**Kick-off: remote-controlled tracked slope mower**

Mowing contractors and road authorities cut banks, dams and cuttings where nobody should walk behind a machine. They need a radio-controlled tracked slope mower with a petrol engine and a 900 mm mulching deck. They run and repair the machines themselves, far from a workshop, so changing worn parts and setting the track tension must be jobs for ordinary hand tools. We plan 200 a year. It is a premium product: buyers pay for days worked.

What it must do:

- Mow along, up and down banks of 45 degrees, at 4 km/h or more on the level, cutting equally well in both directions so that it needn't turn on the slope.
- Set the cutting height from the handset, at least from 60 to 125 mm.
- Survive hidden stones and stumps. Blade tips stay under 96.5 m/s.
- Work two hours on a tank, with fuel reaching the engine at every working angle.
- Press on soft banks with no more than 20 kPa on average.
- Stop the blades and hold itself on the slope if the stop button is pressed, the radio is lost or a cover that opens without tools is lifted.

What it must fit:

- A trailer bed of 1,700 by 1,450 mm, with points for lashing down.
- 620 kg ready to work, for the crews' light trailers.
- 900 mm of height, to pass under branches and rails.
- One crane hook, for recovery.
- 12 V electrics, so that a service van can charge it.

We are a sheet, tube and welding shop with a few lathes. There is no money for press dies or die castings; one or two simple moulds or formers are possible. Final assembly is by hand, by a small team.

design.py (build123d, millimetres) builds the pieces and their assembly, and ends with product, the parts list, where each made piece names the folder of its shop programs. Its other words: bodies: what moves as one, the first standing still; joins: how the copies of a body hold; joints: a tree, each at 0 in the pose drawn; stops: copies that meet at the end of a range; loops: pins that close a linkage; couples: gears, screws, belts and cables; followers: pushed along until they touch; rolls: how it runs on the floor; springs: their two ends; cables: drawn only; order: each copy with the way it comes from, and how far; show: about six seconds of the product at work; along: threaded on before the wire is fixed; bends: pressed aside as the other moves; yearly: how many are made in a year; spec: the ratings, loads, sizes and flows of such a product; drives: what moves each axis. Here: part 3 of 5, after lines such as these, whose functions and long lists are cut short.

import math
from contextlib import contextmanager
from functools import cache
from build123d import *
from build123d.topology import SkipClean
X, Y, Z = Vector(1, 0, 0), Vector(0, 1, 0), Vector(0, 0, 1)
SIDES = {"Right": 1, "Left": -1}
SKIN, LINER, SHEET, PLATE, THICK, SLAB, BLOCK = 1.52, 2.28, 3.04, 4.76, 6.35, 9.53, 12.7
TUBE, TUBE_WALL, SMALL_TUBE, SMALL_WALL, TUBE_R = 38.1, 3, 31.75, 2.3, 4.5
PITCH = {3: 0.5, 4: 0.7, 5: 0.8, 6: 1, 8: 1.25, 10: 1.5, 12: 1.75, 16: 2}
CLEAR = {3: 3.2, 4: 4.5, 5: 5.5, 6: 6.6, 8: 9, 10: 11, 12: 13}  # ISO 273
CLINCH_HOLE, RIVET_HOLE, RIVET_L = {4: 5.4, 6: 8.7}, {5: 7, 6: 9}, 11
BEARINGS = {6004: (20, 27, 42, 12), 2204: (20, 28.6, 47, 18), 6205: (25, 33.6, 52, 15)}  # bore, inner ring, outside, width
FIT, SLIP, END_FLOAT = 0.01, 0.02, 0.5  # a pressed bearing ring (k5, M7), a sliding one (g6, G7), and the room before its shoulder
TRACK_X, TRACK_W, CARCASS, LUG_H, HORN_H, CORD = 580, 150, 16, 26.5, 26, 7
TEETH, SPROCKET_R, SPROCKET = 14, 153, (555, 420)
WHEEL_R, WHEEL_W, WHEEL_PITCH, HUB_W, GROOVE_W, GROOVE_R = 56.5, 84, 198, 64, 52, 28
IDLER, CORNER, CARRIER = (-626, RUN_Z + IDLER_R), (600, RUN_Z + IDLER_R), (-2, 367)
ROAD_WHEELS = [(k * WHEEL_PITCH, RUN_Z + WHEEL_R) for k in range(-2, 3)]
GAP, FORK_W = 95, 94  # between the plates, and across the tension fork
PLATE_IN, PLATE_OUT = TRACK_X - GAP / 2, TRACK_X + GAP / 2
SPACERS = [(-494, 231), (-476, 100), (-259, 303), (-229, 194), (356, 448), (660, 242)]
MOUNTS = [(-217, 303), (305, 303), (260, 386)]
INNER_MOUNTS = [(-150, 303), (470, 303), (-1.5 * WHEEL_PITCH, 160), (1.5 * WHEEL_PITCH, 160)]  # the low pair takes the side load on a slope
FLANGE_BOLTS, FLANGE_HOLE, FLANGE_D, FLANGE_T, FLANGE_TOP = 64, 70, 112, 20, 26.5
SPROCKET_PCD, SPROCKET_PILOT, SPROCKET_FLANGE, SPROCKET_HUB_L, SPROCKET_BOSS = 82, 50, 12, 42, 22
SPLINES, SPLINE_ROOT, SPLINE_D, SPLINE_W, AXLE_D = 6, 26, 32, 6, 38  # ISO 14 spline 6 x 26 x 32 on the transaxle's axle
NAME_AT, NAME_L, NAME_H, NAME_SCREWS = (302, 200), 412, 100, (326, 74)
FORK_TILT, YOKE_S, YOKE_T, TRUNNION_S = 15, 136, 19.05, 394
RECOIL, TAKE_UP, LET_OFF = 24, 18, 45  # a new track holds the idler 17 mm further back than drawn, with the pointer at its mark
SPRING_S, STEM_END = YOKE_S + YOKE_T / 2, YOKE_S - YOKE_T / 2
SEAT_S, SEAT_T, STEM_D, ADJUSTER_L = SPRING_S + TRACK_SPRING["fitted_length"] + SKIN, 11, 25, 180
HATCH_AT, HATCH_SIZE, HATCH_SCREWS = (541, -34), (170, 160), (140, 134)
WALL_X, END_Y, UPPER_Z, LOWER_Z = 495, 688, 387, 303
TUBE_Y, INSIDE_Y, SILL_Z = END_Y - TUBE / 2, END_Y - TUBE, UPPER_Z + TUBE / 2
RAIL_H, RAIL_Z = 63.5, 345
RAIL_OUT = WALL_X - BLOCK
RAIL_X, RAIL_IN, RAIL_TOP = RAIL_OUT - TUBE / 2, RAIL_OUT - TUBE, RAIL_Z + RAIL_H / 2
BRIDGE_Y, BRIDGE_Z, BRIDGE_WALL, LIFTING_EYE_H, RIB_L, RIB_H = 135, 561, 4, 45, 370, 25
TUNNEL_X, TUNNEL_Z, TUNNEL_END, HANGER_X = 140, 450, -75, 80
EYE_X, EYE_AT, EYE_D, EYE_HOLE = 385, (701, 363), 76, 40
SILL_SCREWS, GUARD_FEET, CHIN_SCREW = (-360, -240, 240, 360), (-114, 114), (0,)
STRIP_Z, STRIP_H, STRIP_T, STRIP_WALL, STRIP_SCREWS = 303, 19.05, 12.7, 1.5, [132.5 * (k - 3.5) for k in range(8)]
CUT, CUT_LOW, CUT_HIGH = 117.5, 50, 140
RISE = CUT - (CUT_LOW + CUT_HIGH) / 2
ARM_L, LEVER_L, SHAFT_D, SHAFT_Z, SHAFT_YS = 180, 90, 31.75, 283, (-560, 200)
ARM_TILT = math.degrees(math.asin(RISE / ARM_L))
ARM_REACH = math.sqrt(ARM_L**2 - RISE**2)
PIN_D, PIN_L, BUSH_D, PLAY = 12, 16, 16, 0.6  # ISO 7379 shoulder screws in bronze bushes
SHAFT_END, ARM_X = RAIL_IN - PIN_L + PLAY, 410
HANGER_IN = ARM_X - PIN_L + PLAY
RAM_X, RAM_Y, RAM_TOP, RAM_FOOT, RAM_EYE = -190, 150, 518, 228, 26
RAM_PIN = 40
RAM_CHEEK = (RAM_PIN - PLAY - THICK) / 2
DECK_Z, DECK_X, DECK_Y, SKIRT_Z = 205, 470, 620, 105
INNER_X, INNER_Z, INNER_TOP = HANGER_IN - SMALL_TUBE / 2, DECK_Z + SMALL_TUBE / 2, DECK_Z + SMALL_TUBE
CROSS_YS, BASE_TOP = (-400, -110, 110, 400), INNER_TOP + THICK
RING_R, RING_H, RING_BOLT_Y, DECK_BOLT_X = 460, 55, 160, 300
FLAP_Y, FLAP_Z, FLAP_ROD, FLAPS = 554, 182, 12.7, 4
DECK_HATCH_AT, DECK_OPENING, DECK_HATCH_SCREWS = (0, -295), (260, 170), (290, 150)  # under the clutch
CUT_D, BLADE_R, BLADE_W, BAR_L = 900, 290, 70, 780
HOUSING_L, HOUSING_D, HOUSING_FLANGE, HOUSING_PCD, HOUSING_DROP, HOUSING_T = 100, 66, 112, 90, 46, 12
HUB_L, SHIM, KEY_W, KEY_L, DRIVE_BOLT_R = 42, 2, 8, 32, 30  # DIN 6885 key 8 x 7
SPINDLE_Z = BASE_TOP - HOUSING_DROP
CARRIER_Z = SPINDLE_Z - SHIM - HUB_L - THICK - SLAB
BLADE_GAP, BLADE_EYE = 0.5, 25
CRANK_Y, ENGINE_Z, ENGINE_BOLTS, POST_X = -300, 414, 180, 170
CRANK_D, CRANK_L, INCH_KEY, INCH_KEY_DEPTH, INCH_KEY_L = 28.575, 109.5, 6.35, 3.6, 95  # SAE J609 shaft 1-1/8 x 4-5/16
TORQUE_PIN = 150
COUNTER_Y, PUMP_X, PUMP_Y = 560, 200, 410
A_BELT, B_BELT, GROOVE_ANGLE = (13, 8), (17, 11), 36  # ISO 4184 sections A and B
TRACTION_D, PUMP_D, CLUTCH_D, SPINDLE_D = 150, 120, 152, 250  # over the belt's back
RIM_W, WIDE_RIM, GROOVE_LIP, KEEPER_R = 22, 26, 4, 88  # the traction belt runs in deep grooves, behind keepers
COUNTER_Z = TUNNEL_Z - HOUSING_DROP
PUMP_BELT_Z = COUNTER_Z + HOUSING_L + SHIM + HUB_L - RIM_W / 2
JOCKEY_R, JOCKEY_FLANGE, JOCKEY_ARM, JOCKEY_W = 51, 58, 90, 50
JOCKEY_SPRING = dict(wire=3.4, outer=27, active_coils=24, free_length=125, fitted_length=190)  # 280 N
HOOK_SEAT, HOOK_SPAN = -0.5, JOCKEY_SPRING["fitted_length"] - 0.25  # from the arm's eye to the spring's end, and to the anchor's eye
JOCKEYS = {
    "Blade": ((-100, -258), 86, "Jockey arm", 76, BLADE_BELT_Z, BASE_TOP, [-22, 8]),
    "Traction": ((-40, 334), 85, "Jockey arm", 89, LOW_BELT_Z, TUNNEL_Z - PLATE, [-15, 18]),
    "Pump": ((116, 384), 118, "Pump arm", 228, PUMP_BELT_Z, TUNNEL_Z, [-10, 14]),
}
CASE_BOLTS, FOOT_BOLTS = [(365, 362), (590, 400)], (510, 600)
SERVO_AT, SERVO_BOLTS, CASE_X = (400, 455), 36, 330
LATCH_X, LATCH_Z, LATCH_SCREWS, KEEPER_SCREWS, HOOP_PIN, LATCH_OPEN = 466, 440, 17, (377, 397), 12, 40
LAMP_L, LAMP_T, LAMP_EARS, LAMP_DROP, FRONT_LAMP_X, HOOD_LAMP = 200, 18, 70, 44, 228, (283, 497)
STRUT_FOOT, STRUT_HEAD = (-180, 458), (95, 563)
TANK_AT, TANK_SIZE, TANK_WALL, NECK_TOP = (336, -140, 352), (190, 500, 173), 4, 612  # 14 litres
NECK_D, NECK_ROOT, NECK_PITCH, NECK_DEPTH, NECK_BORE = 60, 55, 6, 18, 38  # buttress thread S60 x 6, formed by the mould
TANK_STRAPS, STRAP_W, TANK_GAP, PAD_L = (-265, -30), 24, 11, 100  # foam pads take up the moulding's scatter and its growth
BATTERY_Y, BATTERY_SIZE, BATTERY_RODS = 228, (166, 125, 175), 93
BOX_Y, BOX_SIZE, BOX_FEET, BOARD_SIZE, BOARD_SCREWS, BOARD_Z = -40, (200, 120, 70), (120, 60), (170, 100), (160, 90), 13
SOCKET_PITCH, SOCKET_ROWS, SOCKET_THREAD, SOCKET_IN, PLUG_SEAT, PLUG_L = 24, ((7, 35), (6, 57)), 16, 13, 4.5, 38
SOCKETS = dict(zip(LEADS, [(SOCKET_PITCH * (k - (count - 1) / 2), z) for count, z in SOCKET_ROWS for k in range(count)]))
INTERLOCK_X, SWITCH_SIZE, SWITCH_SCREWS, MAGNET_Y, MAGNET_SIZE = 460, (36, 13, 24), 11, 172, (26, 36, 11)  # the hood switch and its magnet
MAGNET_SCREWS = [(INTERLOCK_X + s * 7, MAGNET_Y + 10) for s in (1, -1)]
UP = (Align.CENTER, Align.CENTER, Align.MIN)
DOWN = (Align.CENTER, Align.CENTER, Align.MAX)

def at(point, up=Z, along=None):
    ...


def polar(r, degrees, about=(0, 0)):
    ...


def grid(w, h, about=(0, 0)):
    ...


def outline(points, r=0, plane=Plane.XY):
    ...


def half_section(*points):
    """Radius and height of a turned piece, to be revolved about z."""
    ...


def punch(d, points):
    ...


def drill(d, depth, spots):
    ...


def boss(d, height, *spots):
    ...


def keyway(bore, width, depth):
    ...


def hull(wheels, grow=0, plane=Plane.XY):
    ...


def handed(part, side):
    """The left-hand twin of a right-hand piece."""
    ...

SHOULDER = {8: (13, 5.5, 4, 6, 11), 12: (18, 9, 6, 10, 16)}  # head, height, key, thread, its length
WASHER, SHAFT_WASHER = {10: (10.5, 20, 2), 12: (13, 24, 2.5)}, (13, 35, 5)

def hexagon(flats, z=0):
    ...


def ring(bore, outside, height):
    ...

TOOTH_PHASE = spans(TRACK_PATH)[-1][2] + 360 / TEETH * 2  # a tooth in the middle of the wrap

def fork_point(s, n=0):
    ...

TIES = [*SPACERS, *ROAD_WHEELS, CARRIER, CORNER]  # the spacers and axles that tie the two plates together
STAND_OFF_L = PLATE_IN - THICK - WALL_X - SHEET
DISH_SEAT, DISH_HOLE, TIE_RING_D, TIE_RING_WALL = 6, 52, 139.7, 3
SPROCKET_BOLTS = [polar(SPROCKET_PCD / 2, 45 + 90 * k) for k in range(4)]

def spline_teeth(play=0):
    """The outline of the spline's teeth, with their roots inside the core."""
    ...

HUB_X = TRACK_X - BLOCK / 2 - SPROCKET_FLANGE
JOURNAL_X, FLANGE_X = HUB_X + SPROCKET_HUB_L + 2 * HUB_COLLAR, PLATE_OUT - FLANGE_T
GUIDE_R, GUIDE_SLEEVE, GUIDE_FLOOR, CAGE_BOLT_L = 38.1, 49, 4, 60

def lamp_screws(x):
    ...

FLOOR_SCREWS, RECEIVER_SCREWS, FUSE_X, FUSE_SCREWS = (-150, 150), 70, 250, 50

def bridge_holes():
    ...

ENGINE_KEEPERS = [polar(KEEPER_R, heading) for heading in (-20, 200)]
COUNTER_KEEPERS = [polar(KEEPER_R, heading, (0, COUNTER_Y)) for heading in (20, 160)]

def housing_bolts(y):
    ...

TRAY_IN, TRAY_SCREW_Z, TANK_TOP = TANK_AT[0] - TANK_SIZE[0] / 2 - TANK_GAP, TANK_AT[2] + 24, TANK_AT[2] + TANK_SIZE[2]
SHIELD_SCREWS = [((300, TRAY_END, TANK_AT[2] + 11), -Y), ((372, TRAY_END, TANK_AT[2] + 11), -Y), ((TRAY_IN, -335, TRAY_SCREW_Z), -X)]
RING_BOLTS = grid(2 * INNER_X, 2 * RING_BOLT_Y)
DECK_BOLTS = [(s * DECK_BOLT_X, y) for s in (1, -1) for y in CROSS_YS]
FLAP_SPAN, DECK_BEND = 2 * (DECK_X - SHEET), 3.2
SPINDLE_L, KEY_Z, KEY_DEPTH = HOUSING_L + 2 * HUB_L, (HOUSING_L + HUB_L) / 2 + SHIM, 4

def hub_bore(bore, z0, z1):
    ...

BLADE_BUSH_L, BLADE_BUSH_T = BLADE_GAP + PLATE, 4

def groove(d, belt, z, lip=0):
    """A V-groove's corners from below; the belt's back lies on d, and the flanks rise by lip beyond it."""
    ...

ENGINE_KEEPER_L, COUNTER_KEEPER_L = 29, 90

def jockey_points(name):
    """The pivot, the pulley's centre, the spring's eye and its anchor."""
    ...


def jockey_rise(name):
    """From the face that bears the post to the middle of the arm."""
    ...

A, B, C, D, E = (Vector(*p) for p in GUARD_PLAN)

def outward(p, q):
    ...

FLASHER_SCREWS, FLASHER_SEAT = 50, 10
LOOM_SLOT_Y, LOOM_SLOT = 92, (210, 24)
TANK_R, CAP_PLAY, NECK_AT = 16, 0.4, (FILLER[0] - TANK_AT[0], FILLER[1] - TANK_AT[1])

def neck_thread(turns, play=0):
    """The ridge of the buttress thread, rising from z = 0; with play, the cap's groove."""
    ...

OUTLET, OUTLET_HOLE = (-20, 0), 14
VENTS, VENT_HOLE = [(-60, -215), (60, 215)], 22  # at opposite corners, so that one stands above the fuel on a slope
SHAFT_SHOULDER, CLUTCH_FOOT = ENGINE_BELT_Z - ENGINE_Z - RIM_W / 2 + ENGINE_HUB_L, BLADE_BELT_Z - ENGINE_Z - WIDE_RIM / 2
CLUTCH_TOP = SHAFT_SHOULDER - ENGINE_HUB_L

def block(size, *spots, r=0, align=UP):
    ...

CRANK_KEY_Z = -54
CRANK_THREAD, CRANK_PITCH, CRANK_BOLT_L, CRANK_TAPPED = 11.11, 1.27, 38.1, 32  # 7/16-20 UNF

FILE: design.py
@cache
def make_crank_bolt():
    with BuildPart() as part:
        extrude(hexagon(15.9), 7.1)
        Cylinder(CRANK_THREAD / 2, CRANK_BOLT_L, align=DOWN)
    return part.part


@cache
def make_crankshaft():
    with BuildPart() as part:
        boss(35, 60 - SHAFT_SHOULDER - 0.2, (0, 0, SHAFT_SHOULDER))
        boss(CRANK_D, SHAFT_SHOULDER + CRANK_L, (0, 0, -CRANK_L))
        with BuildSketch(Plane.YZ.offset(CRANK_D / 2 - INCH_KEY_DEPTH)):
            with Locations((0, CRANK_KEY_Z)):
                SlotOverall(INCH_KEY_L, INCH_KEY, rotation=90)
        extrude(amount=5, mode=Mode.SUBTRACT)
        drill(CRANK_THREAD, CRANK_TAPPED, [at((0, 0, -CRANK_L), -Z)])
    return part.part


COIL_FOOT, COIL_TOP = CLUTCH_FOOT + 54, CLUTCH_TOP - 6


@cache
def make_clutch_rotor():
    r, rim = CLUTCH_D / 2, CLUTCH_FOOT + WIDE_RIM
    with BuildPart() as part:
        revolve(half_section(*hub_bore(CRANK_D, CLUTCH_FOOT, CLUTCH_TOP), (r, CLUTCH_FOOT), *groove(CLUTCH_D, B_BELT, rim - WIDE_RIM / 2), (r, rim), (40, rim), (40, rim + 6), (72, rim + 6), (72, COIL_FOOT),
                             (22, COIL_FOOT), (22, COIL_TOP + 0.2), (25, COIL_TOP + 0.2), (25, CLUTCH_TOP)), Axis.Z)
        keyway(CRANK_D, INCH_KEY + 0.03, 3)
    return part.part


@cache
def make_clutch_coil():
    with BuildPart() as part:
        revolve(half_section((22.1, COIL_FOOT + 0.2), (72, COIL_FOOT + 0.2), (72, COIL_TOP), (22.1, COIL_TOP)), Axis.Z)
        block((110, 30, 4), (115, 0, COIL_TOP - 4))  # torque tab
        block((24, 24, 16), (-58, 50, COIL_FOOT + 1), r=2)  # plug
        drill(12, 4, [(TORQUE_PIN, 0, COIL_TOP)])
    return part.part


@cache
def make_right_transaxle():
    """Origin on the axle, in the machine's middle."""
    y0, z0 = SPROCKET
    pump = (PUMP_X, PUMP_Y - y0)
    with BuildPart() as part:
        extrude(hull([(0, 0, 78), (-185, 45, 30), (-185, -62, 28), (-40, -50, 40)], plane=Plane.YZ.offset(TUNNEL_X + 8)), CASE_X - TUNNEL_X - 8)
        fillet(part.faces().filter_by(Axis.X).edges(), 10)
        extrude(hull([(0, 0, 78), (-185, 45, 30), (-185, -62, 28), (-40, -50, 40)], 2.5, Plane.YZ.offset(250)), 12)  # joint of the two case halves
        boss(30, 16, *(at((TUNNEL_X, y - y0, z - z0), X) for y, z in CASE_BOLTS))
        boss(84, 40, (*pump, 60))
        boss(66, RAIL_OUT - CASE_X, at((CASE_X, 0, 0), X))  # axle horn
        block((TUBE - 4, FOOT_BOLTS[1] - FOOT_BOLTS[0] + 30, 26), (RAIL_X, sum(FOOT_BOLTS) / 2 - y0, RAIL_TOP - z0))
        boss(60, 44, at((CASE_X - 1, -78, -42), X))  # spring-applied brake
        boss(66, 40, at((200, -212, -20), -Y))  # filter
        drill(15.2, 40, [(*pump, 100)])
        drill(AXLE_D + 0.2, 60, [at((RAIL_OUT, 0, 0), X)])
        drill(10, 22, [at((TUNNEL_X, y - y0, z - z0), -X) for y, z in CASE_BOLTS] + [at((RAIL_X, y - y0, RAIL_TOP - z0), -Z) for y in FOOT_BOLTS])
        drill(14.2, 20, [at((CASE_X, SERVO_AT[0] - y0, SERVO_AT[1] - z0), X)])
        drill(6, 14, [at((CASE_X, SERVO_AT[0] - y0 + s * SERVO_BOLTS, SERVO_AT[1] - z0), X) for s in (1, -1)])
    return part.part


@cache
def make_left_transaxle():
    return handed(make_right_transaxle(), -1)

AXLE_SHOULDER, AXLE_END = HUB_X - SPROCKET_BOSS, JOURNAL_X + BEARINGS[2204][3] - 0.3


@cache
def make_drive_axle():
    """Along z, which is the machine's x."""
    spline = SPROCKET_BOSS + SPROCKET_HUB_L - 0.5
    with BuildPart() as part:
        with BuildSketch(Plane.XY.offset(AXLE_SHOULDER)):
            add(outline(spline_teeth()))
            Circle(SPLINE_ROOT / 2)
            Circle(SPLINE_D / 2, mode=Mode.INTERSECT)
        extrude(amount=spline)
        boss(AXLE_D, AXLE_SHOULDER - RAIL_OUT + 59.8, (0, 0, RAIL_OUT - 59.8))
        boss(BEARINGS[2204][0] - SLIP, AXLE_END - AXLE_SHOULDER, (0, 0, AXLE_SHOULDER))
        drill(12, 26, [(0, 0, AXLE_END)])
    return part.part


@cache
def make_pump_input():
    """Input shaft with its pulley and cooling fan; origin in the belt's plane."""
    r, foot = PUMP_D / 2, SPROCKET[1] + 60.2 - PUMP_BELT_Z
    with BuildPart() as part:
        revolve(half_section((0, foot), (7.5, foot), (7.5, -9), (r, -9), *groove(PUMP_D, A_BELT, 0), (r, 9), (24, 9), (24, 36), (0, 36)), Axis.Z)
        with Locations(*(Rot(Z=45 * k) * Pos(46, 0, 26) * Rot(X=30) for k in range(8))):
            Box(52, 28, 2)
    return part.part


@cache
def make_servo():
    """Stands on the transaxle's side, over its control shaft."""
    with BuildPart() as part:
        block((90, 44, 4), (0, 0, 0))
        block((52, 44, 20), (0, 0, 0))
        block((52, 62, 46), (0, 6, 18), r=4)
        drill(CLEAR[6], 4, [(s * SERVO_BOLTS, 0, 4) for s in (1, -1)])
        drill(14.2, 20, [at((0, 0, 0), -Z)])
    return part.part


@cache
def make_servo_shaft():
    with BuildPart() as part:
        boss(14, 19.7, (0, 0, 0.1))
        Box(8.04, 8.04, 16, align=UP, mode=Mode.SUBTRACT)
    return part.part


@cache
def make_control_shaft():
    """Tilts the swash plate inside the transaxle; its square end sticks out of the case."""
    with BuildPart() as part:
        Cylinder(7, 19.8, align=DOWN)
        Box(8, 8, 15, align=UP)
    return part.part


@cache
def make_actuator():
    """Hangs from its upper eye."""
    with BuildPart() as part:
        block((RAM_EYE, 26, 36), (0, 0, -24), r=4)
        block((124, 58, 52), (-30, 0, -74), r=8)
        boss(42, 165, (0, 0, -236))
        boss(56, 112, (-60, 0, -184))
        drill(12.1, RAM_EYE, [at((RAM_EYE / 2, 0, 0), X)])
        drill(RAM_EYE + 0.2, 160, [at((0, 0, -236), -Z)])
    return part.part


@cache
def make_actuator_rod():
    with BuildPart() as part:
        boss(RAM_EYE, 195, (0, 0, -14))
        drill(12.1, RAM_EYE, [at((RAM_EYE / 2, 0, 0), X)])
    return part.part


STRUT_L = math.dist(STRUT_FOOT, STRUT_HEAD)


def strut_half(d, length):
    """An eye about x and a shank along z."""
    with BuildPart() as part:
        boss(18, 11.6, at((-5.8, 0, 0), X))
        boss(8, 30, (0, 0, 0))
        boss(d, length - 24, (0, 0, 24))
        drill(8.1, 12, [at((6, 0, 0), X)])
    return part.part


@cache
def make_gas_spring():
    half = strut_half(11, 40)
    with BuildPart() as part:
        add(half)
        boss(18, 180, (0, 0, 36))
        drill(8.2, 176, [(0, 0, 216)])
    return part.part


@cache
def make_gas_spring_rod():
    return strut_half(8, 230)


@cache
def make_latch_base():
    """Origin behind the hoop's pin, on the hood's nose."""
    with BuildPart() as part:
        block((44, 2, 26), (0, 1, -20))
        block((16, 18, 20), (0, 9, -13), r=2)
        block((14, 5, 26), (0, 17, 2))
        drill(CLEAR[4], 2, [at((s * LATCH_SCREWS, 2, -8), Y) for s in (1, -1)])
        drill(5.2, 16, [at((8, HOOP_PIN, 0), X)])
    return part.part


@cache
def make_latch_grip():
    with BuildPart() as part:
        block((19, 9, 32), (0, 17, 12), r=4)
        with Locations((0, 17, 2)):
            Box(14, 5, 26, align=UP, mode=Mode.SUBTRACT)
    return part.part


HOOP_L = 58


@cache
def make_latch_hoop():
    with BuildPart() as part:
        with BuildLine():
            FilletPolyline((-10.5, 0, 6), (-10.5, 0, -HOOP_L), (10.5, 0, -HOOP_L), (10.5, 0, 6), radius=4)
        with BuildSketch(Plane((-10.5, 0, 6))):
            Circle(2)
        sweep()
        boss(5, 27, at((-13.5, 0, 0), X))
    return part.part


@cache
def make_latch_keeper():
    ledge = LATCH_Z - HOOP_L + 2.3 - UPPER_Z
    with BuildPart() as part:
        block((20, 2, 35), (0, 1, -19))
        block((12, 12, 5), (0, 6, ledge))
        drill(CLEAR[5], 2, [at((0, 2, z - UPPER_Z), Y) for z in KEEPER_SCREWS])
    return part.part


def lamp_window():
    with BuildSketch(Plane.XZ.offset(2 - LAMP_T)) as sketch:
        RectangleRounded(LAMP_L - 10, 24, 5)
    return sketch.sketch


@cache
def make_lamp():
    """Shines toward +y; its foot lies behind y = 0."""
    window = lamp_window()
    with BuildPart() as part:
        block((LAMP_L, LAMP_T, 32), (0, LAMP_T / 2, -16), r=3)
        block((2 * LAMP_EARS + 20, 3, LAMP_DROP + 20), (0, -1.5, -LAMP_DROP - 10))
        extrude(window, 2, dir=Y, mode=Mode.SUBTRACT)
        drill(CLEAR[6], 3, [at((s * LAMP_EARS, 0, -LAMP_DROP), Y) for s in (1, -1)])
    return part.part


@cache
def make_lamp_lens():
    window = lamp_window()
    with BuildPart() as part:
        extrude(window, 6, dir=Y)
    return part.part


@cache
def make_flasher():
    with BuildPart() as part:
        with BuildSketch():
            RectangleRounded(124, 44, 18)
        extrude(amount=16)
        fillet(part.faces().sort_by(Axis.Z)[-1].edges(), 6)
        for d, depth in ((10, 16 - FLASHER_SEAT), (CLEAR[4], 16)):
            drill(d, depth, [(s * FLASHER_SCREWS, 0, 16) for s in (1, -1)])
    return part.part


@cache
def make_flasher_lens():
    with BuildPart() as part:
        with BuildSketch(Plane.XY.offset(16)):
            RectangleRounded(84, 28, 6)
        extrude(amount=5)
        fillet(part.faces().sort_by(Axis.Z)[-1].edges(), 3)
    return part.part


@cache
def make_stop_switch():
    with BuildPart() as part:
        boss(22, 22, (0, 0, -12))
        boss(30, 12, (0, 0, 4))
        boss(21, 44, (0, 0, -SHEET - 44))
    return part.part


def make_stop_collar():
    return ring(22, 70, 4)


@cache
def make_stop_button():
    with BuildPart() as part:
        revolve(half_section((0, 16), (17, 16), (17, 36), (21, 46), (21, 56), (0, 56)), Axis.Z)
        fillet(part.faces().sort_by(Axis.Z)[-1].edges(), 7)
    return part.part


@cache
def panel_nut(d):
    with BuildPart() as part:
        extrude(hexagon(d + 5), 5)
        Hole(d / 2)
    return part.part


def panel_stem(d, length):
    boss(d, length, (0, 0, -length))
    boss(d + 8, 4, (0, 0, 0))


@cache
def make_key_switch():
    with BuildPart() as part:
        panel_stem(16, 30)
        with Locations((0, 0, 4)):
            Box(8, 3, 14, align=DOWN, mode=Mode.SUBTRACT)
    return part.part


@cache
def make_key():
    with BuildPart() as part:
        block((8, 3, 24), (0, 0, -10))
        block((30, 7, 26), (0, 0, 12), r=3)
        with Locations((0, 0, 32)):
            Box(10, 7, 3, mode=Mode.SUBTRACT)
    return part.part


@cache
def make_socket():
    with BuildPart() as part:
        panel_stem(20, 30)
        block((44, 30, 12), (0, 0, 0), r=4)
    return part.part


@cache
def make_choke_pull():
    """Its rod leaves the slanting wall along the machine."""
    way = at((0, 0, 0), outward(C, D), Z).inverse() * Pos(0, 1, 0)
    rod_at = at((0, 0, 8), way.position, X)
    with BuildPart() as part:
        panel_stem(10, 22)
        with Locations((0, 0, 8)):
            Sphere(7)
        boss(6, 100, rod_at)
        boss(16, 40, rod_at * Pos(0, 0, 95))
        block((54, 15, 16), rod_at * Pos(0, 0, 130), r=6)
    return part.part


@cache
def make_filler_cap():
    bore, groove = NECK_ROOT / 2 + CAP_PLAY, neck_thread(3.1, CAP_PLAY)
    with BuildPart() as part:
        revolve(half_section((bore, -20), (49, -20), (49, 3), (45, 9), (38, 9), (37, 11), (22, 11), (22, 7), (0, 7), (0, 0), (bore, 0)), Axis.Z)
        with PolarLocations(52, 10):
            Box(14, 16, 60, mode=Mode.SUBTRACT)
        with Locations(Location((0, 0, -NECK_DEPTH - NECK_PITCH), (0, 0, 90))):
            add(groove, mode=Mode.SUBTRACT)
    return part.part


@cache
def make_filler_boss():
    with BuildPart() as part:
        with BuildSketch(Plane.XZ):
            with BuildLine():
                Polyline((0, 16), (0, 7), (22, 7), (22, 12))
                RadiusArc((22, 12), (0, 16), -62.5)
            make_face()
        revolve(axis=Axis.Z)
    return part.part


def tank_grommet(hole):
    """A rubber seat that snaps into the tank's wall."""
    r, wall = hole / 2, -TANK_WALL - 0.2
    revolve(half_section((0, 14), (r + 4, 14), (r + 4, 0), (r, 0), (r, wall), (r + 0.5, wall), (r - 1, -10), (0, -10)), Axis.Z)


PICKUP_STUB, PICKUP_BEND, CLUNK_D = 24, 100, 13
FUEL_BORE, CLUNK_L, CLUNK_AT = 5, 36, Vector(0, -165, TANK_WALL + CLUNK_D / 2 - TANK_SIZE[2])  # from the outlet


@cache
def make_fuel_pickup():
    with BuildPart() as part:
        tank_grommet(OUTLET_HOLE)
        boss(8, PICKUP_STUB, (0, 0, -PICKUP_STUB))
        boss(8, 26, at((0, 0, 8), -X))
        drill(FUEL_BORE, PICKUP_STUB + 10, [at((0, 0, -PICKUP_STUB), -Z)])
        drill(FUEL_BORE, 26, [at((-26, 0, 8), -X)])
    return part.part


@cache
def make_pickup_hose():
    """Limp, and long enough for its weighted filter to slide to whichever end or side of the tank is lowest."""
    _, reach, floor = CLUNK_AT
    with BuildPart() as part:
        with BuildLine():
            FilletPolyline((0, 0, -PICKUP_STUB), (0, 0, floor), (0, reach, floor), radius=PICKUP_BEND)
        with BuildSketch(Plane.XY.offset(-PICKUP_STUB)):
            Circle(4)
            Circle(FUEL_BORE / 2, mode=Mode.SUBTRACT)
        sweep()
        boss(CLUNK_D, CLUNK_L, at(CLUNK_AT, -Y))
        drill(FUEL_BORE, CLUNK_L, [at(CLUNK_AT, Y)])
    return part.part


@cache
def make_rollover_valve():
    """Its float shuts the vent when fuel reaches it or the machine overturns. The far valve's spare barb is capped."""
    with BuildPart() as part:
        tank_grommet(VENT_HOLE)
        boss(19, 24, (0, 0, -24))
        boss(6, 52, at((0, -26, 8), Y))
    return part.part


TERMINALS = [(s * 62, -40) for s in (1, -1)]


@cache
def make_battery():
    with BuildPart() as part:
        block(BATTERY_SIZE, (0, 0, 0), r=3)
        boss(16, 8, *((*p, BATTERY_SIZE[2]) for p in TERMINALS))
    return part.part


BOX_RISE = 18


def wall_box(size, ears):
    """A sealed unit whose two ears are screwed to the bridge."""
    with BuildPart() as part:
        block(size, (0, size[1] / 2, BOX_RISE - size[2]), r=4)
        block((2 * ears + 18, 4, 24), (0, 2, -12))
        drill(CLEAR[6], 4, [at((s * ears, 4, 0), Y) for s in (1, -1)])
    return part.part


@cache
def make_receiver():
    return wall_box((116, 44, 110), RECEIVER_SCREWS)


@cache
def make_fuse_box():
    return wall_box((76, 46, 90), FUSE_SCREWS)


@cache
def make_aerial():
    with BuildPart() as part:
        revolve(half_section((0, 0), (6, 0), (6, 8), (2.5, 11), (2.5, 124), (3.5, 125), (3.5, 142), (0, 142)), Axis.Z)
    return part.part


LID_SCREWS = (BOX_SIZE[0] - 14, BOX_SIZE[1] - 14)


@cache
def make_controller_box():
    w, d, h = BOX_SIZE
    with BuildPart() as part:
        with BuildSketch():
            RectangleRounded(w, d, 6)
        extrude(amount=h)
        with BuildSketch(Plane.XY.offset(3)):
            RectangleRounded(w - 6, d - 6, 3)
        extrude(amount=h, mode=Mode.SUBTRACT)
        boss(11, h, *grid(*LID_SCREWS))
        boss(7, BOARD_Z, *grid(*BOARD_SCREWS))
        boss(10, 8.5, *grid(*BOX_FEET))
        drill(4, 12, [(*p, h) for p in grid(*LID_SCREWS)])
        drill(3, 8, [(*p, BOARD_Z) for p in grid(*BOARD_SCREWS)])
        drill(4, 7.6, [at(p, -Z) for p in grid(*BOX_FEET)])
        drill(SOCKET_THREAD, 3, [at((x, d / 2, z), Y) for x, z in SOCKETS.values()])
    return part.part


@cache
def make_controller_lid():
    with BuildPart() as part:
        with BuildSketch():
            RectangleRounded(*BOX_SIZE[:2], 6)
            punch(CLEAR[4], grid(*LID_SCREWS))
        extrude(amount=4)
    return part.part


@cache
def make_loom_grommet():
    with BuildPart() as part:
        for z, width, height in ((-SHEET - 2, LOOM_SLOT[1] + 8, 2), (-SHEET, LOOM_SLOT[1], SHEET), (0, LOOM_SLOT[1] + 8, 2)):
            with BuildSketch(Plane.XY.offset(z)):
                SlotCenterToCenter(LOOM_SLOT[0], width)
                SlotCenterToCenter(LOOM_SLOT[0], LOOM_SLOT[1] - 5, mode=Mode.SUBTRACT)
            extrude(amount=height)
    return part.part


@cache
def make_hood_switch():
    """Its back lies on y = 0."""
    w, d, h = SWITCH_SIZE
    with BuildPart() as part:
        block(SWITCH_SIZE, (0, d / 2, -h / 2), r=2)
        drill(CLEAR[4], d, [at((s * SWITCH_SCREWS, d, 0), Y) for s in (1, -1)])
    return part.part


@cache
def make_hood_magnet():
    with BuildPart() as part:
        block(MAGNET_SIZE, (0, 0, 0), r=2)
        drill(CLEAR[4], MAGNET_SIZE[2], [(x - INTERLOCK_X, y - MAGNET_Y, MAGNET_SIZE[2]) for x, y in MAGNET_SCREWS])
    return part.part


@cache
def make_tilt_sensor():
    with BuildPart() as part:
        block((8, 36, 24), (4, 0, -12), r=2)
        drill(4, 7.5, [at((0, s * 10, 0), -X) for s in (1, -1)])
    return part.part


# ---------------------------------------------------------------- the assembly, in its order

PLACES, FASTENERS, BODIES, JOINS, JOINTS = {}, {}, {"frame": []}, [], []
LOOPS, COUPLES, SPRINGS, STOPS, FOLLOWERS, BENDS, DRIVES = [], [], [], [], [], [], []
BENCHES = [[]]  # the steps on the machine, then those of each sub-assembly that is being built beside it


def xyz(vector):
    return [round(v, 4) + 0 for v in Vector(vector)]


def place(piece, spots, body="frame"):
    copies = []
    for spot in spots if isinstance(spots, list) else [spots]:
        PLACES.setdefault(piece, []).append(spot if isinstance(spot, Location) else Location(Vector(spot)))
        copies.append(f"{piece}-{len(PLACES[piece])}")
    BODIES.setdefault(body, []).extend(copies)
    return copies


def step(copies, way=None, travel=0, onward=()):
    """onward: the further moves that lead from there out of the machine."""
    moves = {"path": [xyz(move) for move in (Vector(way) * travel, *onward)]} if onward else {"from": xyz(way), "travel": travel} if travel else {}
    BENCHES[-1].append({"put": copies} | moves)
    return copies


def fit(piece, spots, way=None, travel=0, body="frame"):
    return step(place(piece, spots, body), way, travel)


def join(how, copies, *others):
    JOINS.extend([copy, other, how] for copy in copies for group in others for other in group)
    return copies


@contextmanager
def aside(name, way, travel, onward=()):
    BENCHES.append([])
    yield
    steps = BENCHES.pop()
    BENCHES[0].append({"group": name, "steps": steps})
    step(["@" + name], way, travel, onward)


def fasten(piece, bought, spots, travel, body, onward=()):
    """Screws, nuts and washers go on along their own axes."""
    FASTENERS[piece] = bought
    ways = {}
    for spot in spots:
        ways.setdefault(tuple(xyz(spot.z_axis.direction)), []).extend(place(piece, spot, body))
    return [copy for way, copies in ways.items() for copy in step(copies, way, travel, onward)]


def washers(d, spots, body="frame"):
    fasten(f"Washer M{d}", {"bought": f"ISO7089 M{d}"}, spots, 10, body)
    return [spot * Pos(Z=WASHER[d][2]) for spot in spots]


def bolts(d, length, spots, body="frame", onward=()):
    return fasten(f"Bolt M{d}x{length}", {"bought": f"ISO4017 M{d}x{length}"}, spots, length + 2, body, onward)


def screws(d, length, spots, body="frame"):
    return fasten(f"Button screw M{d}x{length}", {"bought": f"ISO7380 M{d}x{length}", "finish": "zinc steel"}, spots, length + 2, body)


def nuts(d, spots, body="frame"):
    return fasten(f"Lock nut M{d}", {"bought": f"ISO7040 M{d}"}, spots, 22, body)


def clinch(sheet, d, spots, body="frame"):
    """spots lie on the sheet's far face and point away from the screw."""
    join("press", fasten(f"Clinch nut M{d}", {"bought": f"CLINCH M{d}"}, spots, 4, body), sheet)


def rivet_nuts(tube, d, spots):
    bought = {"bought": f"blind rivet nut M{d}, knurled, flush head", "material": "cold-heading steel C10C", "finish": "zinc steel", "threads": [thread(d, (0, 0, 0), -Z * RIVET_L)]}
    join("crimp", fasten(f"Rivet nut M{d}", bought, spots, RIVET_L + 2, "frame"), tube)


def thread(d, start, end, male=False):
    return {"male": male, "d": d, "pitch": PITCH[d], "from": xyz(start), "to": xyz(end)}


def pins(d, length, spots, body="frame", onward=()):
    size, tip = SHOULDER[d][3:]
    bought = {"bought": f"shoulder screw ISO 7379 {d} x {length}, M{size}", "material": "alloy steel 42CrMo4", "finish": "blackened steel", "threads": [thread(size, -Z * length, -Z * (length + tip), True)]}
    return fasten(f"Shoulder screw {d}x{length}", bought, spots, length + tip + 2, body, onward)


def end_bolt(spot, body, length=25):
    """Clamps what is stacked on a shaft against its shoulder."""
    washer = fit("Shaft washer", spot, spot.z_axis.direction, 10, body)
    bolts(12, length, [spot * Pos(Z=SHAFT_WASHER[2])], body)
    return washer


def bearing(size, spot, way, travel, inner, outer):
    return step(place(f"Inner ring {size}", spot, inner) + place(f"Outer ring {size}", spot, outer), way, travel)


def bush(plate, point, way, body="frame"):
    """Its collar lies on the plate at point, and its sleeve points along way."""
    join("press", fit("Bush", at(point, way), -way, 20, body), plate)


def joint(name, on, point, axis, kind="hinge", **more):
    JOINTS.append({"name": name, "type": kind, "on": on, "moves": name, "at": xyz(point), "axis": xyz(axis), **more})
    return name


def belted(belt, follower, wheel, driver, driving_wheel, **more):
    COUPLES.append({"follows": follower, "drive": driver, "between": wheel + driving_wheel, "belt": belt, **more})


def across(side, x, t, y=0, z=0):
    """Where a plate of thickness t lies whose inner face is x from the middle."""
    return Pos(x if side > 0 else -x - t, y, z)


def facing(side, x, points):
    return [at((side * x, *p), side * X) for p in points]


def turned(end):
    """Half a turn about z for the other end of the machine."""
    return Rot(Z=0 if end > 0 else 180)


# ---- outer frame, welded in a fixture

def weld_outer_frame():
    rails, tubes = {}, {}
    cap_at = lambda s, e: (s * RAIL_X, e * (INSIDE_Y - PLATE / 2), RAIL_Z)
    rails[1] = fit("Right rail", (RAIL_X, 0, RAIL_Z))
    for e, end in ((1, "hood"), (-1, "engine")):
        cap = join("weld", fit("Rail cap", cap_at(1, e), e * Y, 40), rails[1])
        for level, z in (("Lower", LOWER_Z), ("Upper", UPPER_Z)):
            tube = tubes[level, e] = join("weld", fit(f"{level} {end} tube", turned(e) * Pos(0, TUBE_Y, z), e * Y, 60), cap)
            for s in (1, -1):
                join("weld", fit("Tube plug", at((s * (WALL_X - SLAB), e * TUBE_Y, z), s * X, Y), s * X, 30), tube)
        join("weld", fit("Curtain rail", (0, e * (END_Y + SLAB / 2), STRIP_Z), e * Y, 30), tubes["Lower", e])
        join("weld", fit("Lashing eye", [turned(e) * Pos(s * EYE_X, *EYE_AT) for s in (1, -1)], e * Y, 80), tubes["Lower", e], tubes["Upper", e])
    caps = [join("weld", fit("Rail cap", cap_at(-1, e), -X, 80), tubes["Lower", e], tubes["Upper", e]) for e in (1, -1)]
    rails[-1] = join("weld", fit("Left rail", (-RAIL_X, 0, RAIL_Z), -X, 80), *caps)
    tray = join("weld", fit("Tank tray", TANK_AT, Z, 260), rails[1])
    posts = []
    for s, rail in rails.items():
        for name in ("Front mount", "Rear mount"):
            join("weld", fit(name, across(s, RAIL_OUT, BLOCK), s * X, 30), rail)
        join("weld", fit("Rail sleeve", [(s * RAIL_X, y, RAIL_TOP - RAIL_H) for y in FOOT_BOLTS], Z, 80), rail)
        for y in SHAFT_YS:
            lug = join("weld", fit("Pivot lug", (s * (RAIL_IN - SLAB / 2), y, SHAFT_Z), -Z, 120), rail)
            bush(lug, (s * (RAIL_IN - SLAB), y, SHAFT_Z), s * X)
        posts += join("weld", fit("Bridge post", (s * RAIL_X, BRIDGE_Y, RAIL_TOP), Z, 60), rail)
    bridge = join("weld", fit("Bridge", (0, BRIDGE_Y, BRIDGE_Z), Z, 60), posts)
    join("weld", fit("Lifting eye", at((0, BRIDGE_Y, BRIDGE_Z + TUBE / 2 + LIFTING_EYE_H), -Z, Y), Z, 40), bridge)
    join("weld", fit("Ram lug", [(RAM_X + s * RAM_CHEEK, RAM_Y, RAM_TOP) for s in (1, -1)], Y, 60), bridge)
    hangers = join("weld", fit("Tunnel hanger", [(s * HANGER_X, BRIDGE_Y, TUNNEL_Z) for s in (1, -1)], -Y, 60), bridge)
    tunnel = join("weld", fit("Tunnel", (0, COUNTER_Y, TUNNEL_Z), -Z, 200), hangers, tubes["Lower", 1], tubes["Upper", 1])
    for name in ("Pump", "Traction"):
        weld_jockey_posts(name, tunnel, "frame")

    for e, xs in ((1, SILL_SCREWS + CHIN_SCREW), (-1, SILL_SCREWS + GUARD_FEET)):
        rivet_nuts(tubes["Upper", e], 6, [at((x, e * TUBE_Y, SILL_Z)) for x in xs])
    rivet_nuts(tubes["Upper", 1], 5, [at((s * LATCH_X, END_Y, z), Y) for s in (1, -1) for z in KEEPER_SCREWS])
    rivet_nuts(tubes["Upper", 1], 6, [at((x, INSIDE_Y, UPPER_Z), -Y) for x in lamp_screws(HOOD_LAMP[0])])
    rivet_nuts(tubes["Lower", -1], 6, [at((x, -INSIDE_Y, LOWER_Z), Y) for x in lamp_screws(FRONT_LAMP_X)])
    rivet_nuts(rails[1], 6, [at((RAIL_X, y, RAIL_TOP)) for y in TANK_STRAPS])
    rivet_nuts(bridge, 6, [Pos(0, BRIDGE_Y, BRIDGE_Z) * spot for spot in bridge_holes()])
    clinch(tray, 6, [at((TRAY_IN + SHEET, y, TRAY_SCREW_Z), X) for y in TANK_STRAPS] + behind([at(p, way) for p, way in SHIELD_SCREWS], SHEET))
    return tubes["Upper", 1], tray


def jockey_way(name):
    """Up for a jockey that stands on its plate, down for one that hangs under it."""
    return Z * math.copysign(1, JOCKEYS[name][4] - JOCKEYS[name][5])


def weld_jockey_posts(name, plate, body):
    (pivot, _, _, anchor), way = jockey_points(name), jockey_way(name)
    pull, _, floor = JOCKEYS[name][3:6]
    join("weld", fit(f"{name} jockey post", at((*pivot, floor), way), way, 40, body), plate)
    join("weld", fit(f"{name} spring anchor", at((*anchor, floor), way, (*polar(1, pull), 0)), way, 40, body), plate)


def fit_jockey(name, on):
    """A flanged pulley on a sprung arm, on the back of the belt."""
    _, heading, piece, pull, belt_z, floor, swing = JOCKEYS[name]
    way = jockey_way(name)
    pivot, centre, eye, _ = (Vector(*p, floor) + way * jockey_rise(name) for p in jockey_points(name))
    half = way * SLAB / 2
    arm = joint(f"{name.lower()} jockey", on, pivot, Z, range=swing, holds_by="load")
    wheel = joint(f"{name.lower()} jockey pulley", arm, (centre.X, centre.Y, belt_z), Z)
    with aside(arm, way, 12, [-Y * 40, -X * 220, Z * 200] if name == "Blade" else [way * 200]):
        plate = fit(piece, at(pivot, Z, (*polar(1, heading), 0)), body=arm)
        bush(plate, pivot - half, way, arm)
        pulley = step(place("Jockey sleeve", at(centre + half, way), arm) + place("Jockey pulley", (centre.X, centre.Y, belt_z), wheel), way, 60)[1:]
        bolts(10, 60, [at(centre + half + way * JOCKEY_W, way)], arm)
    pins(PIN_D, PIN_L, [at(pivot + half + way * PLAY, way)], on)
    along = Vector(*polar(1, pull))
    ends = [eye + along * s for s in (HOOK_SEAT, HOOK_SEAT + JOCKEY_SPRING["fitted_length"])]
    spring = fit("Jockey spring", at(ends[0], along, Z), way, 40, on)
    SPRINGS.append({"copy": spring[0], "from": [arm, xyz(ends[0])], "to": [on, xyz(ends[1])]})
    if name == "Blade":  # this belt is short, and hardly gives
        FOLLOWERS.append({"joint": arm, "between": [pulley[0], f"{name} belt-1"], "toward": -1})
    else:
        BENDS.append([f"{name} belt-1", pulley[0]])
    return wheel, pulley


def fit_spindle(name, on, y, z, plate):
    """Blade spindle and countershaft are the same unit; z is the housing's foot, and plate the thickness that it is bolted to."""
    body = joint(name, on, (0, y, z), Z)
    width = BEARINGS[6205][3]
    with aside(name, Z, 160):
        shaft = fit("Spindle", (0, y, z + HOUSING_L / 2), body=body)
        lower = bearing(6205, (0, y, z), -Z, 70, body, on)
        housing = fit("Spindle housing", (0, y, z), Z, 160, on)
        upper = bearing(6205, (0, y, z + HOUSING_L - width), Z, 70, body, on)
        join("press", [lower[0], upper[0]], shaft)
        join("press", upper[1:], housing)
        for s in (1, -1):
            fit("Support washer", (0, y, z + HOUSING_L if s > 0 else z - SHIM), s * Z, 50, body)
        fit("Spindle key", [(12.5 - KEY_DEPTH, y, z + HOUSING_L / 2 + s * KEY_Z) for s in (1, -1)], X, 20, body)
    bolts(8, 30, [at((*p, z + HOUSING_DROP + HOUSING_T)) for p in housing_bolts(y)], on)
    nuts(8, [at((*p, z + HOUSING_DROP - plate), -Z) for p in housing_bolts(y)], on)
    return body


# ---- lift

def fit_lift():
    front = joint("front lift shaft", "frame", (0, SHAFT_YS[0], SHAFT_Z), X)
    rear = joint("rear lift shaft", "frame", (0, SHAFT_YS[1], SHAFT_Z), X)
    levers = [polar(LEVER_L, 90 + ARM_TILT, (y, SHAFT_Z)) for y in SHAFT_YS]
    tie = joint("tie rod", front, (-ARM_X, *levers[0]), X)
    with aside("lift linkage", -Z, 160):
        link = fit("Tie rod", across(-1, HANGER_IN, SLAB, *levers[0]), body=tie)
        for shaft, y, lever in zip((front, rear), SHAFT_YS, levers):
            bush(link, (-HANGER_IN - SLAB, *lever), X, tie)
            with aside(shaft, -Z, 120):
                bar = fit("Lift shaft", at((0, y, SHAFT_Z), X), body=shaft)
                for s, name in ((1, "Lift arm"), (-1, "Lift crank")):
                    join("weld", fit(name, across(s, ARM_X, SLAB, y, SHAFT_Z) * Rot(X=ARM_TILT), s * X, 40, shaft), bar)
            pins(PIN_D, PIN_L, [at((PIN_L - ARM_X, *lever), X)], shaft)
    for shaft, y in zip((front, rear), SHAFT_YS):
        pins(PIN_D, PIN_L, [at((s * (SHAFT_END + PIN_L), y, SHAFT_Z), s * X) for s in (1, -1)], shaft)
    LOOPS.append({"between": [tie, rear], "at": [-ARM_X, *levers[1]], "axis": xyz(X)})

    case = joint("actuator", "frame", (RAM_X, RAM_Y, RAM_TOP), X)
    ram = joint("cutting height", case, (RAM_X, RAM_Y, RAM_FOOT), Z, "slide", range=[CUT_LOW - CUT, CUT_HIGH - CUT])
    unit = step(place("Actuator", (RAM_X, RAM_Y, RAM_TOP), case) + place("Actuator rod", (RAM_X, RAM_Y, RAM_FOOT), ram), -Y, 200)
    DRIVES.append({"joint": ram, "by": unit, "rated": 4500, "peak": 6800, "speed": 8, "brake": True})
    fit_ram_pin(RAM_TOP, "frame")

    tips = [(y + ARM_REACH, SHAFT_Z + RISE) for y in SHAFT_YS]
    inner = joint("inner frame", front, (0, *tips[0]), X)
    with aside(inner, -Z, 420):
        driven = build_inner_frame(inner, tips)
    for shaft, (y, z) in zip((front, rear), tips):
        for s in (1, -1):
            pins(PIN_D, PIN_L, [at((s * (ARM_X - PIN_L), y, z), -s * X)], shaft, [(-40 * s, math.copysign(40, -y), 0), -Z * 160])
    fit_ram_pin(RAM_FOOT, inner)
    LOOPS.extend([{"between": [inner, rear], "at": [0, *tips[1]], "axis": xyz(X)}, {"between": [inner, ram], "at": [RAM_X, RAM_Y, RAM_FOOT], "axis": xyz(X)}])
    return inner, driven


def fit_ram_pin(z, body):
    head = RAM_X - RAM_CHEEK - THICK / 2
    pins(PIN_D, RAM_PIN, [at((head, RAM_Y, z), -X)], body)
    nuts(10, [at((head + RAM_PIN, RAM_Y, z), X)], body)


def build_inner_frame(body, tips):
    right = fit("Inner rail", (INNER_X, 0, INNER_Z), body=body)
    tubes = [join("weld", fit("Inner cross tube", (0, y, INNER_Z), Z, 50, body), right) for y in CROSS_YS]
    left = join("weld", fit("Inner rail", (-INNER_X, 0, INNER_Z), -X, 50, body), *tubes)
    for y, tube in zip(CROSS_YS, tubes):
        join("weld", fit("Deck sleeve", [(s * DECK_BOLT_X, y, DECK_Z) for s in (1, -1)], Z, 40, body), tube)
    for s, rail in ((1, right), (-1, left)):
        join("weld", fit("Deck sleeve", [(s * INNER_X, e * RING_BOLT_Y, DECK_Z) for e in (1, -1)], Z, 40, body), rail)
        for p in tips:
            hanger = join("weld", fit("Deck hanger", at((s * (HANGER_IN + SLAB / 2), *p), -Z, X), s * X, 30, body), rail)
            bush(hanger, (s * (HANGER_IN + SLAB), *p), -s * X, body)
    join("weld", fit("Ram foot", [(RAM_X + s * RAM_CHEEK, RAM_Y, RAM_FOOT) for s in (1, -1)], Z, 50, body), tubes[2])
    base = join("weld", fit("Base plate", (0, 0, INNER_TOP), Z, 40, body), *tubes[:3])
    posts = [join("weld", fit("Engine post", [(s * POST_X, y, INNER_TOP) for s in (1, -1)], Z, 40, body), tube) for y, tube in zip(CROSS_YS[:2], tubes)]
    weld_jockey_posts("Blade", base, body)
    join("weld", fit("Engine plate", (0, CRANK_Y, ENGINE_Z - THICK), Z, 40, body), *posts)
    spindle, top = fit_spindle("blade spindle", body, 0, SPINDLE_Z, THICK), SPINDLE_Z + HOUSING_L + SHIM
    driven = {"spindle": (spindle, fit("Spindle pulley", (0, 0, top), Z, 160, spindle))}
    end_bolt(at((0, 0, top + HUB_L)), spindle)
    bolts(10, 55, [at((TORQUE_PIN, CRANK_Y, ENGINE_Z))], body)  # holds the clutch's torque tab
    fasten("Lock nut M10", {"bought": "ISO7040 M10"}, [at((TORQUE_PIN, CRANK_Y, ENGINE_Z - THICK), -Z)], 50, body)
    return driven | {"Blade": fit_jockey("Blade", body)}


# ---- drives

def fit_transaxles():
    axles, inputs = {}, {}
    for name, s in SIDES.items():
        hand = name.lower()
        axle = joint(f"{hand} sprocket", "frame", (s * TRACK_X, *SPROCKET), -X)
        pump = joint(f"{hand} pump", "frame", (s * PUMP_X, PUMP_Y, PUMP_BELT_Z), Z)
        seat = at((s * CASE_X, *SERVO_AT), s * X, s * Y)
        swash = joint(f"{hand} swash plate", "frame", seat.position, X, range=[-18, 18])
        unit = place(f"{name} transaxle", (0, *SPROCKET)) + place("Drive axle", on_axle(s, 0), axle) + place("Pump input", (s * PUMP_X, PUMP_Y, PUMP_BELT_Z), pump)
        step(unit + place("Control shaft", seat, swash), Z, 260)
        bolts(10, 25, [at((s * (TUNNEL_X - PLATE), *p), -s * X) for p in CASE_BOLTS])
        bolts(10, 80, [at((s * RAIL_X, y, RAIL_TOP - RAIL_H), -Z) for y in FOOT_BOLTS])
        servo = step(place("Servo", seat) + place("Servo shaft", seat, swash), s * X, 60)
        bolts(6, 16, [seat * Pos(e * SERVO_BOLTS, 0, 4) for e in (1, -1)])
        DRIVES.append({"joint": axle, "by": unit[:2], "rated": 360, "peak": 480, "speed": 500, "brake": True})
        DRIVES.append({"joint": swash, "by": servo, "rated": 12, "peak": 20, "speed": 60})
        axles[s], inputs[s] = axle, (pump, unit[2:])
    return axles, inputs


def on_axle(side, x):
    return at((side * x, *SPROCKET), side * X, (0, *polar(1, TOOTH_PHASE)))


def fit_countershaft(inputs):
    body = fit_spindle("countershaft", "frame", COUNTER_Y, COUNTER_Z, PLATE)
    pulleys = []
    for name, s, z in (("Counter pulley", -1, COUNTER_Z - SHIM - HUB_L), ("Pump drive pulley", 1, COUNTER_Z + HOUSING_L + SHIM + HUB_L)):
        pulleys.append(fit(name, at((0, COUNTER_Y, z), -s * Z, X), s * Z, 110, body))
        end_bolt(at((0, COUNTER_Y, z), s * Z), body)
    wheel, pulley = fit_jockey("Pump", "frame")
    belt = lay_on("Pump belt", "frame")
    belted(belt, wheel, pulley, body, pulleys[1], crossed=True)
    for pump, sheave in inputs.values():
        belted(belt, pump, sheave, body, pulleys[1])
    return (body, pulleys[0]), fit_jockey("Traction", "frame")

def lay_on(belt, body, spot=(0, 0, 0)):
    copies = place(belt, spot, body)
    BENCHES[-1].append({"put": copies, "in_place": "wound"})  # an endless belt or track, slipped over its wheels from the side with the tensioner let off
    return copies[0]


def fit_engine(inner, driven, counter, jockey):
    seat = (0, CRANK_Y, ENGINE_Z)
    crank = joint("crankshaft", inner, seat, -Z)
    engine = step([copy for name in ("Engine block", "Engine shroud", "Fan screen", "Silencer") for copy in place(name, seat, inner)] + place("Crankshaft", seat, crank), Z, 360)
    DRIVES.append({"joint": crank, "by": [engine[0], engine[-1]], "rated": 48, "peak": 53, "speed": 3300 * 6})
    for x, y in grid(ENGINE_BOLTS, ENGINE_BOLTS):
        bolts(10, 25, [at((x, CRANK_Y + y, ENGINE_Z - THICK), -Z)], inner, [(-x / 2, -y / 2, 0), -Z * 240])
    fit("Inch key", (CRANK_D / 2 - INCH_KEY_DEPTH, CRANK_Y, ENGINE_Z + CRANK_KEY_Z), X, 30, crank)
    pulley = fit("Engine pulley", (0, CRANK_Y, ENGINE_Z + CLUTCH_TOP), -Z, 240, crank)
    traction = lay_on("Traction belt", inner)
    feet = [at((x, CRANK_Y + y, ENGINE_Z - THICK - ENGINE_KEEPER_L), -Z) for x, y in ENGINE_KEEPERS]
    fit("Engine belt keeper", [foot.position for foot in feet], -Z, 240, inner)
    fasten("Bolt M8x35", {"bought": "ISO4017 M8x35"}, feet, 240, inner)
    feet = [at((*p, TUNNEL_Z - PLATE - COUNTER_KEEPER_L), -Z) for p in COUNTER_KEEPERS]
    bolts(8, 110, [at((*p, TUNNEL_Z)) for p in COUNTER_KEEPERS])
    fit("Counter belt keeper", [foot.position for foot in feet], -Z, 200)
    nuts(8, feet)
    clutch = step(place("Clutch rotor", seat, crank) + place("Clutch coil", seat, inner), -Z, 220)[:1]
    foot = at((0, CRANK_Y, ENGINE_Z + CLUTCH_FOOT), -Z)
    fit("Shaft washer", foot, -Z, 10, crank)
    fit("Crank bolt", foot * Pos(Z=SHAFT_WASHER[2]), -Z, 42, crank)
    blade = lay_on("Blade belt", inner)
    belted(traction, *counter, crank, pulley)
    belted(traction, *jockey, crank, pulley, crossed=True)
    belted(blade, *driven["spindle"], crank, clutch)
    belted(blade, *driven["Blade"], crank, clutch, crossed=True)


def fit_deck(inner, spindle):
    under = DECK_Z - SHEET
    hatch_screws = [at((*p, under - SHEET), -Z) for p in grid(*DECK_HATCH_SCREWS, DECK_HATCH_AT)]
    with aside("deck", -Z, 140):
        deck = fit("Deck", (0, 0, DECK_Z), body=inner)
        join("weld", fit("Deck bar", [(0, e * (DECK_Y - SMALL_TUBE / 2), under - SMALL_TUBE / 2) for e in (1, -1)], -Z, 120, inner), deck)
        clinch(deck, 6, behind(hatch_screws, 2 * SHEET), inner)
        fit("Deck hatch", (*DECK_HATCH_AT, under - SHEET), -Z, 120, inner)
        bolts(6, 12, hatch_screws, inner)
    bolts(8, 20, [at((*p, under), -Z) for p in DECK_BOLTS], inner)
    with aside("mulching ring", -Z, 140):
        halves = [fit("Ring half", Pos(Z=under), body=inner)]
        halves.append(join("weld", fit("Ring half", Pos(Z=under) * Rot(Z=180), -Y, 40, inner), halves[0]))
        for x, y in RING_BOLTS:
            join("weld", fit("Ring lug", Pos(Z=under) * Rot(Z=math.degrees(math.atan2(y, x))), Z, 20, inner), halves[y < 0])
    bolts(8, 20, [at((*p, under - LINER), -Z) for p in RING_BOLTS], inner)
    for e, end in ((-1, "front"), (1, "rear")):
        with aside(f"{end} flaps", -Z, 140):
            fit("Flap rod", at((0, e * FLAP_Y, FLAP_Z), X), body=inner)
            for k in range(FLAPS):
                spot = turned(e) * Pos(FLAP_SPAN * ((k + 0.5) / FLAPS - 0.5), FLAP_Y, FLAP_Z)
                flap = joint(f"{end} flap {k + 1}", inner, spot.position, X, slack=True)
                fit("Flap", spot, e * X, round(FLAP_SPAN * (1 - k / FLAPS)) + 10, flap)
        bolts(8, 16, [at((s * DECK_X, e * FLAP_Y, FLAP_Z), s * X) for s in (1, -1)], inner)

    fit("Blade hub", (0, 0, CARRIER_Z + SLAB + THICK), -Z, 120, spindle)
    fit("Shredding bar", (0, 0, CARRIER_Z + SLAB), -Z, 80, spindle)
    with aside("blade carrier", -Z, 80):
        fit("Blade carrier", (0, 0, CARRIER_Z), body=spindle)
        for k, s in enumerate((1, -1)):
            pivot = Vector(s * BLADE_R, 0, CARRIER_Z)
            blade = joint(f"blade {k + 1}", spindle, pivot, Z, holds_by="load")  # spinning holds it out
            fit("Blade", Pos(pivot - Z * BLADE_GAP) * turned(s), -Z, 30, blade)
            fit("Blade bush", at(pivot, -Z), -Z, 30, spindle)
            bolts(12, 35, [at(pivot - Z * (BLADE_BUSH_L + BLADE_BUSH_T), -Z)], spindle)
            nuts(12, [at(pivot + Z * SLAB)], spindle)
    bolts(10, 30, [at((s * DRIVE_BOLT_R, 0, CARRIER_Z), -Z) for s in (1, -1)], spindle)
    bolts(12, 40, washers(12, [at((0, 0, CARRIER_Z), -Z)], spindle), spindle)


# ---- undercarriage

def build_wheel(name, on, side, centre, idler=False, fork=False):
    out, flat = side * X, (0, *polar(1, FORK_TILT * fork))
    middle = at((side * TRACK_X, *centre), out, flat)
    body = joint(name, on, middle.position, -X)
    fit("Fork axle" if fork else "Axle", middle, body=on)
    first = bearing(6004, middle * Pos(Z=-HUB_W / 2), -out, 50, on, body)
    if idler:
        with aside(f"{name} wheel", out, 130):
            hub = fit("Idler hub", middle, body=body)
            rim = join("weld", fit("Idler dish", at(middle.position + out * DISH_SEAT, out), out, 50, body), hub)
            tie = join("weld", fit("Idler ring", middle, -out, 70, body), rim)
            rim = rim + join("weld", fit("Idler dish", at(middle.position - out * DISH_SEAT, -out), -out, 50, body), hub, tie)
    else:
        hub = rim = fit("Road wheel", middle, out, 130, body)
    second = bearing(6004, middle * Pos(Z=HUB_W / 2 - BEARINGS[6004][3]), out, 50, on, body)
    join("press", [first[1], second[1]], hub)
    for s in (1, -1):
        fit("Guide disc" if fork else "Wheel spacer", at(middle.position + s * X * HUB_W / 2, s * X), s * X, 30, on)
    return body, rim


def fit_undercarriage(name, s, axle):
    hand, out, face = name.lower(), s * X, PLATE_OUT + PLATE
    along = Vector(0, *polar(1, FORK_TILT))
    on_fork = lambda position, x=0: Vector(s * (TRACK_X + x), *fork_point(position))
    wheels = []
    with aside(f"{hand} track frame", out, 200):
        plate = fit("Inner plate", across(s, PLATE_IN - THICK, THICK))
        join("weld", fit("Stand-off", facing(s, PLATE_IN - THICK - STAND_OFF_L / 2, MOUNTS + INNER_MOUNTS), -out, 30), plate)
        join("weld", fit("Mount sleeve", facing(s, PLATE_IN, MOUNTS), out, 30), plate)
        fit("Plate spacer", [at((s * TRACK_X, *p), out, Y) for p in SPACERS], out, 30)
        for wheel, centre in {**{f"road wheel {k + 1}": p for k, p in enumerate(ROAD_WHEELS)}, "carrier roller": CARRIER, "corner idler": CORNER}.items():
            with aside(f"{hand} {wheel}", out, 120):
                wheels.append(build_wheel(f"{hand} {wheel}", "frame", s, centre, centre == CORNER))
        bolts(10, 25, washers(10, [at((s * (PLATE_IN - THICK), *p), -out) for p in TIES]))
    bolts(12, 50, facing(s, PLATE_IN, INNER_MOUNTS))

    with aside(axle, out, 120):
        fit("Sprocket hub", on_axle(s, HUB_X), body=axle)
        sprocket = fit("Sprocket", on_axle(s, HUB_X + SPROCKET_FLANGE), out, 50, axle)
        bolts(10, 25, [on_axle(s, TRACK_X + BLOCK / 2) * Pos(*p) for p in SPROCKET_BOLTS], axle)
    fit("Hub collar", at((s * JOURNAL_X, *SPROCKET), -out), out, 40, axle)
    bearing(2204, on_axle(s, JOURNAL_X), out, 30, axle, "frame")
    bolts(12, 25, washers(12, [on_axle(s, JOURNAL_X + BEARINGS[2204][3])], axle), axle)
    carrier = fit("Bearing flange", at((s * FLANGE_X, *SPROCKET), out, Y), out, 60)

    adjuster = joint(f"{hand} adjusting screw", "frame", on_fork(TRUNNION_S), along, "screw", pitch=PITCH[16], range=[360 * s / PITCH[16] for s in (-TAKE_UP, LET_OFF)])
    seat = joint(f"{hand} tensioner", "frame", on_fork(SEAT_S), along, "slide", range=[-TAKE_UP, LET_OFF])
    fork = joint(f"{hand} recoil", seat, on_fork(0), along, "slide", range=[0, RECOIL])
    with aside(f"{hand} adjuster", out, 140):
        fit("Trunnion", at(on_fork(TRUNNION_S), out, along))
        screw = bolts(16, ADJUSTER_L, [at(on_fork(SEAT_S + GUIDE_FLOOR + ADJUSTER_L), along, out)], adjuster)  # with a polyamide locking patch
    with aside(fork, -along, 480):
        guide = fit("Spring guide", at(on_fork(SEAT_S), along, out), body=seat)
        pointer = fit("Pointer", at(on_fork(SEAT_S), along, out), -along, 200, seat)
        spring = fit("Track spring", at(on_fork(SPRING_S), along), -along, 200, seat)
        yoke = fit("Fork yoke", at(on_fork(YOKE_S), out, along), -along, 60, fork)
        cage = end_bolt(at(on_fork(STEM_END), -along), seat, CAGE_BOLT_L)
        slider = fit("Fork slider", at(on_fork(0, -FORK_W / 2), -out, along), -out, 30, fork)
        with aside(f"{hand} tension idler", out, 140):
            wheels.append(build_wheel(f"{hand} tension idler", fork, s, IDLER, True, True))
        fit("Fork slider", at(on_fork(0, FORK_W / 2), out, along), out, 30, fork)
        for e in (1, -1):
            fit("Fork channel", at(on_fork(0, e * (FORK_W / 2 + BLOCK)), e * out, along), e * out, 30, fork)
        bolts(10, 35, washers(10, [at(on_fork(p, e * (FORK_W / 2 + BLOCK + LINER)), e * out) for e in (1, -1) for p in (0, YOKE_S)], fork), fork)
    SPRINGS.append({"copy": spring[0], "from": [fork, xyz(on_fork(SPRING_S))], "to": [seat, xyz(on_fork(SEAT_S - SKIN))]})
    FOLLOWERS.append({"joint": seat, "between": guide + screw, "toward": 1})

    track = lay_on("Track", "frame", (s * TRACK_X, 0, 0))
    for wheel, rims in wheels:
        belted(track, wheel, rims[:1], axle, sprocket)
    FOLLOWERS.append({"joint": fork, "between": [rims[0], track], "toward": -1})
    hatch_screws = facing(s, face + SHEET, [fork_point(*p) for p in grid(*HATCH_SCREWS, HATCH_AT)])
    with aside(f"{hand} outer plate", out, 60):
        outer = fit("Outer plate", across(s, PLATE_OUT, PLATE))
        clinch(outer, 6, behind(hatch_screws, SHEET + PLATE))
    for name, place_at, between in ((fork, 0, yoke + cage), (fork, RECOIL, yoke + guide), (seat, LET_OFF, slider + plate), (seat, -TAKE_UP, pointer + outer)):
        STOPS.append({"joint": name, "at": place_at, "between": between})
    bolts(12, 160, washers(12, facing(s, face, MOUNTS)))
    bolts(10, 25, facing(s, face, TIES))
    bolts(10, 20, washers(10, facing(s, face, grid(FLANGE_BOLTS, FLANGE_BOLTS, SPROCKET))))
    join("snap", fit("Axle cap", at((s * (FLANGE_X + FLANGE_TOP), *SPROCKET), out), out, 30), carrier)
    fit("Hatch", across(s, face, SHEET, *fork_point(*HATCH_AT)) * Rot(X=FORK_TILT), out, 30)
    screws(6, 12, hatch_screws)
    fit("Name plate", across(s, face, SHEET, *NAME_AT), out, 30)
    screws(4, 8, facing(s, face + SHEET, grid(*NAME_SCREWS, NAME_AT)))


# ---- tank and electrics

def fit_lamp(spot):
    way = spot.y_axis.direction
    lamp, lens = place("Lamp", spot), place("Lamp lens", spot)
    step(lamp + join("glue", lens, lamp), -way, 60)
    screws(6, 12, [spot * at((e * LAMP_EARS, -3, -LAMP_DROP), -Y) for e in (1, -1)])
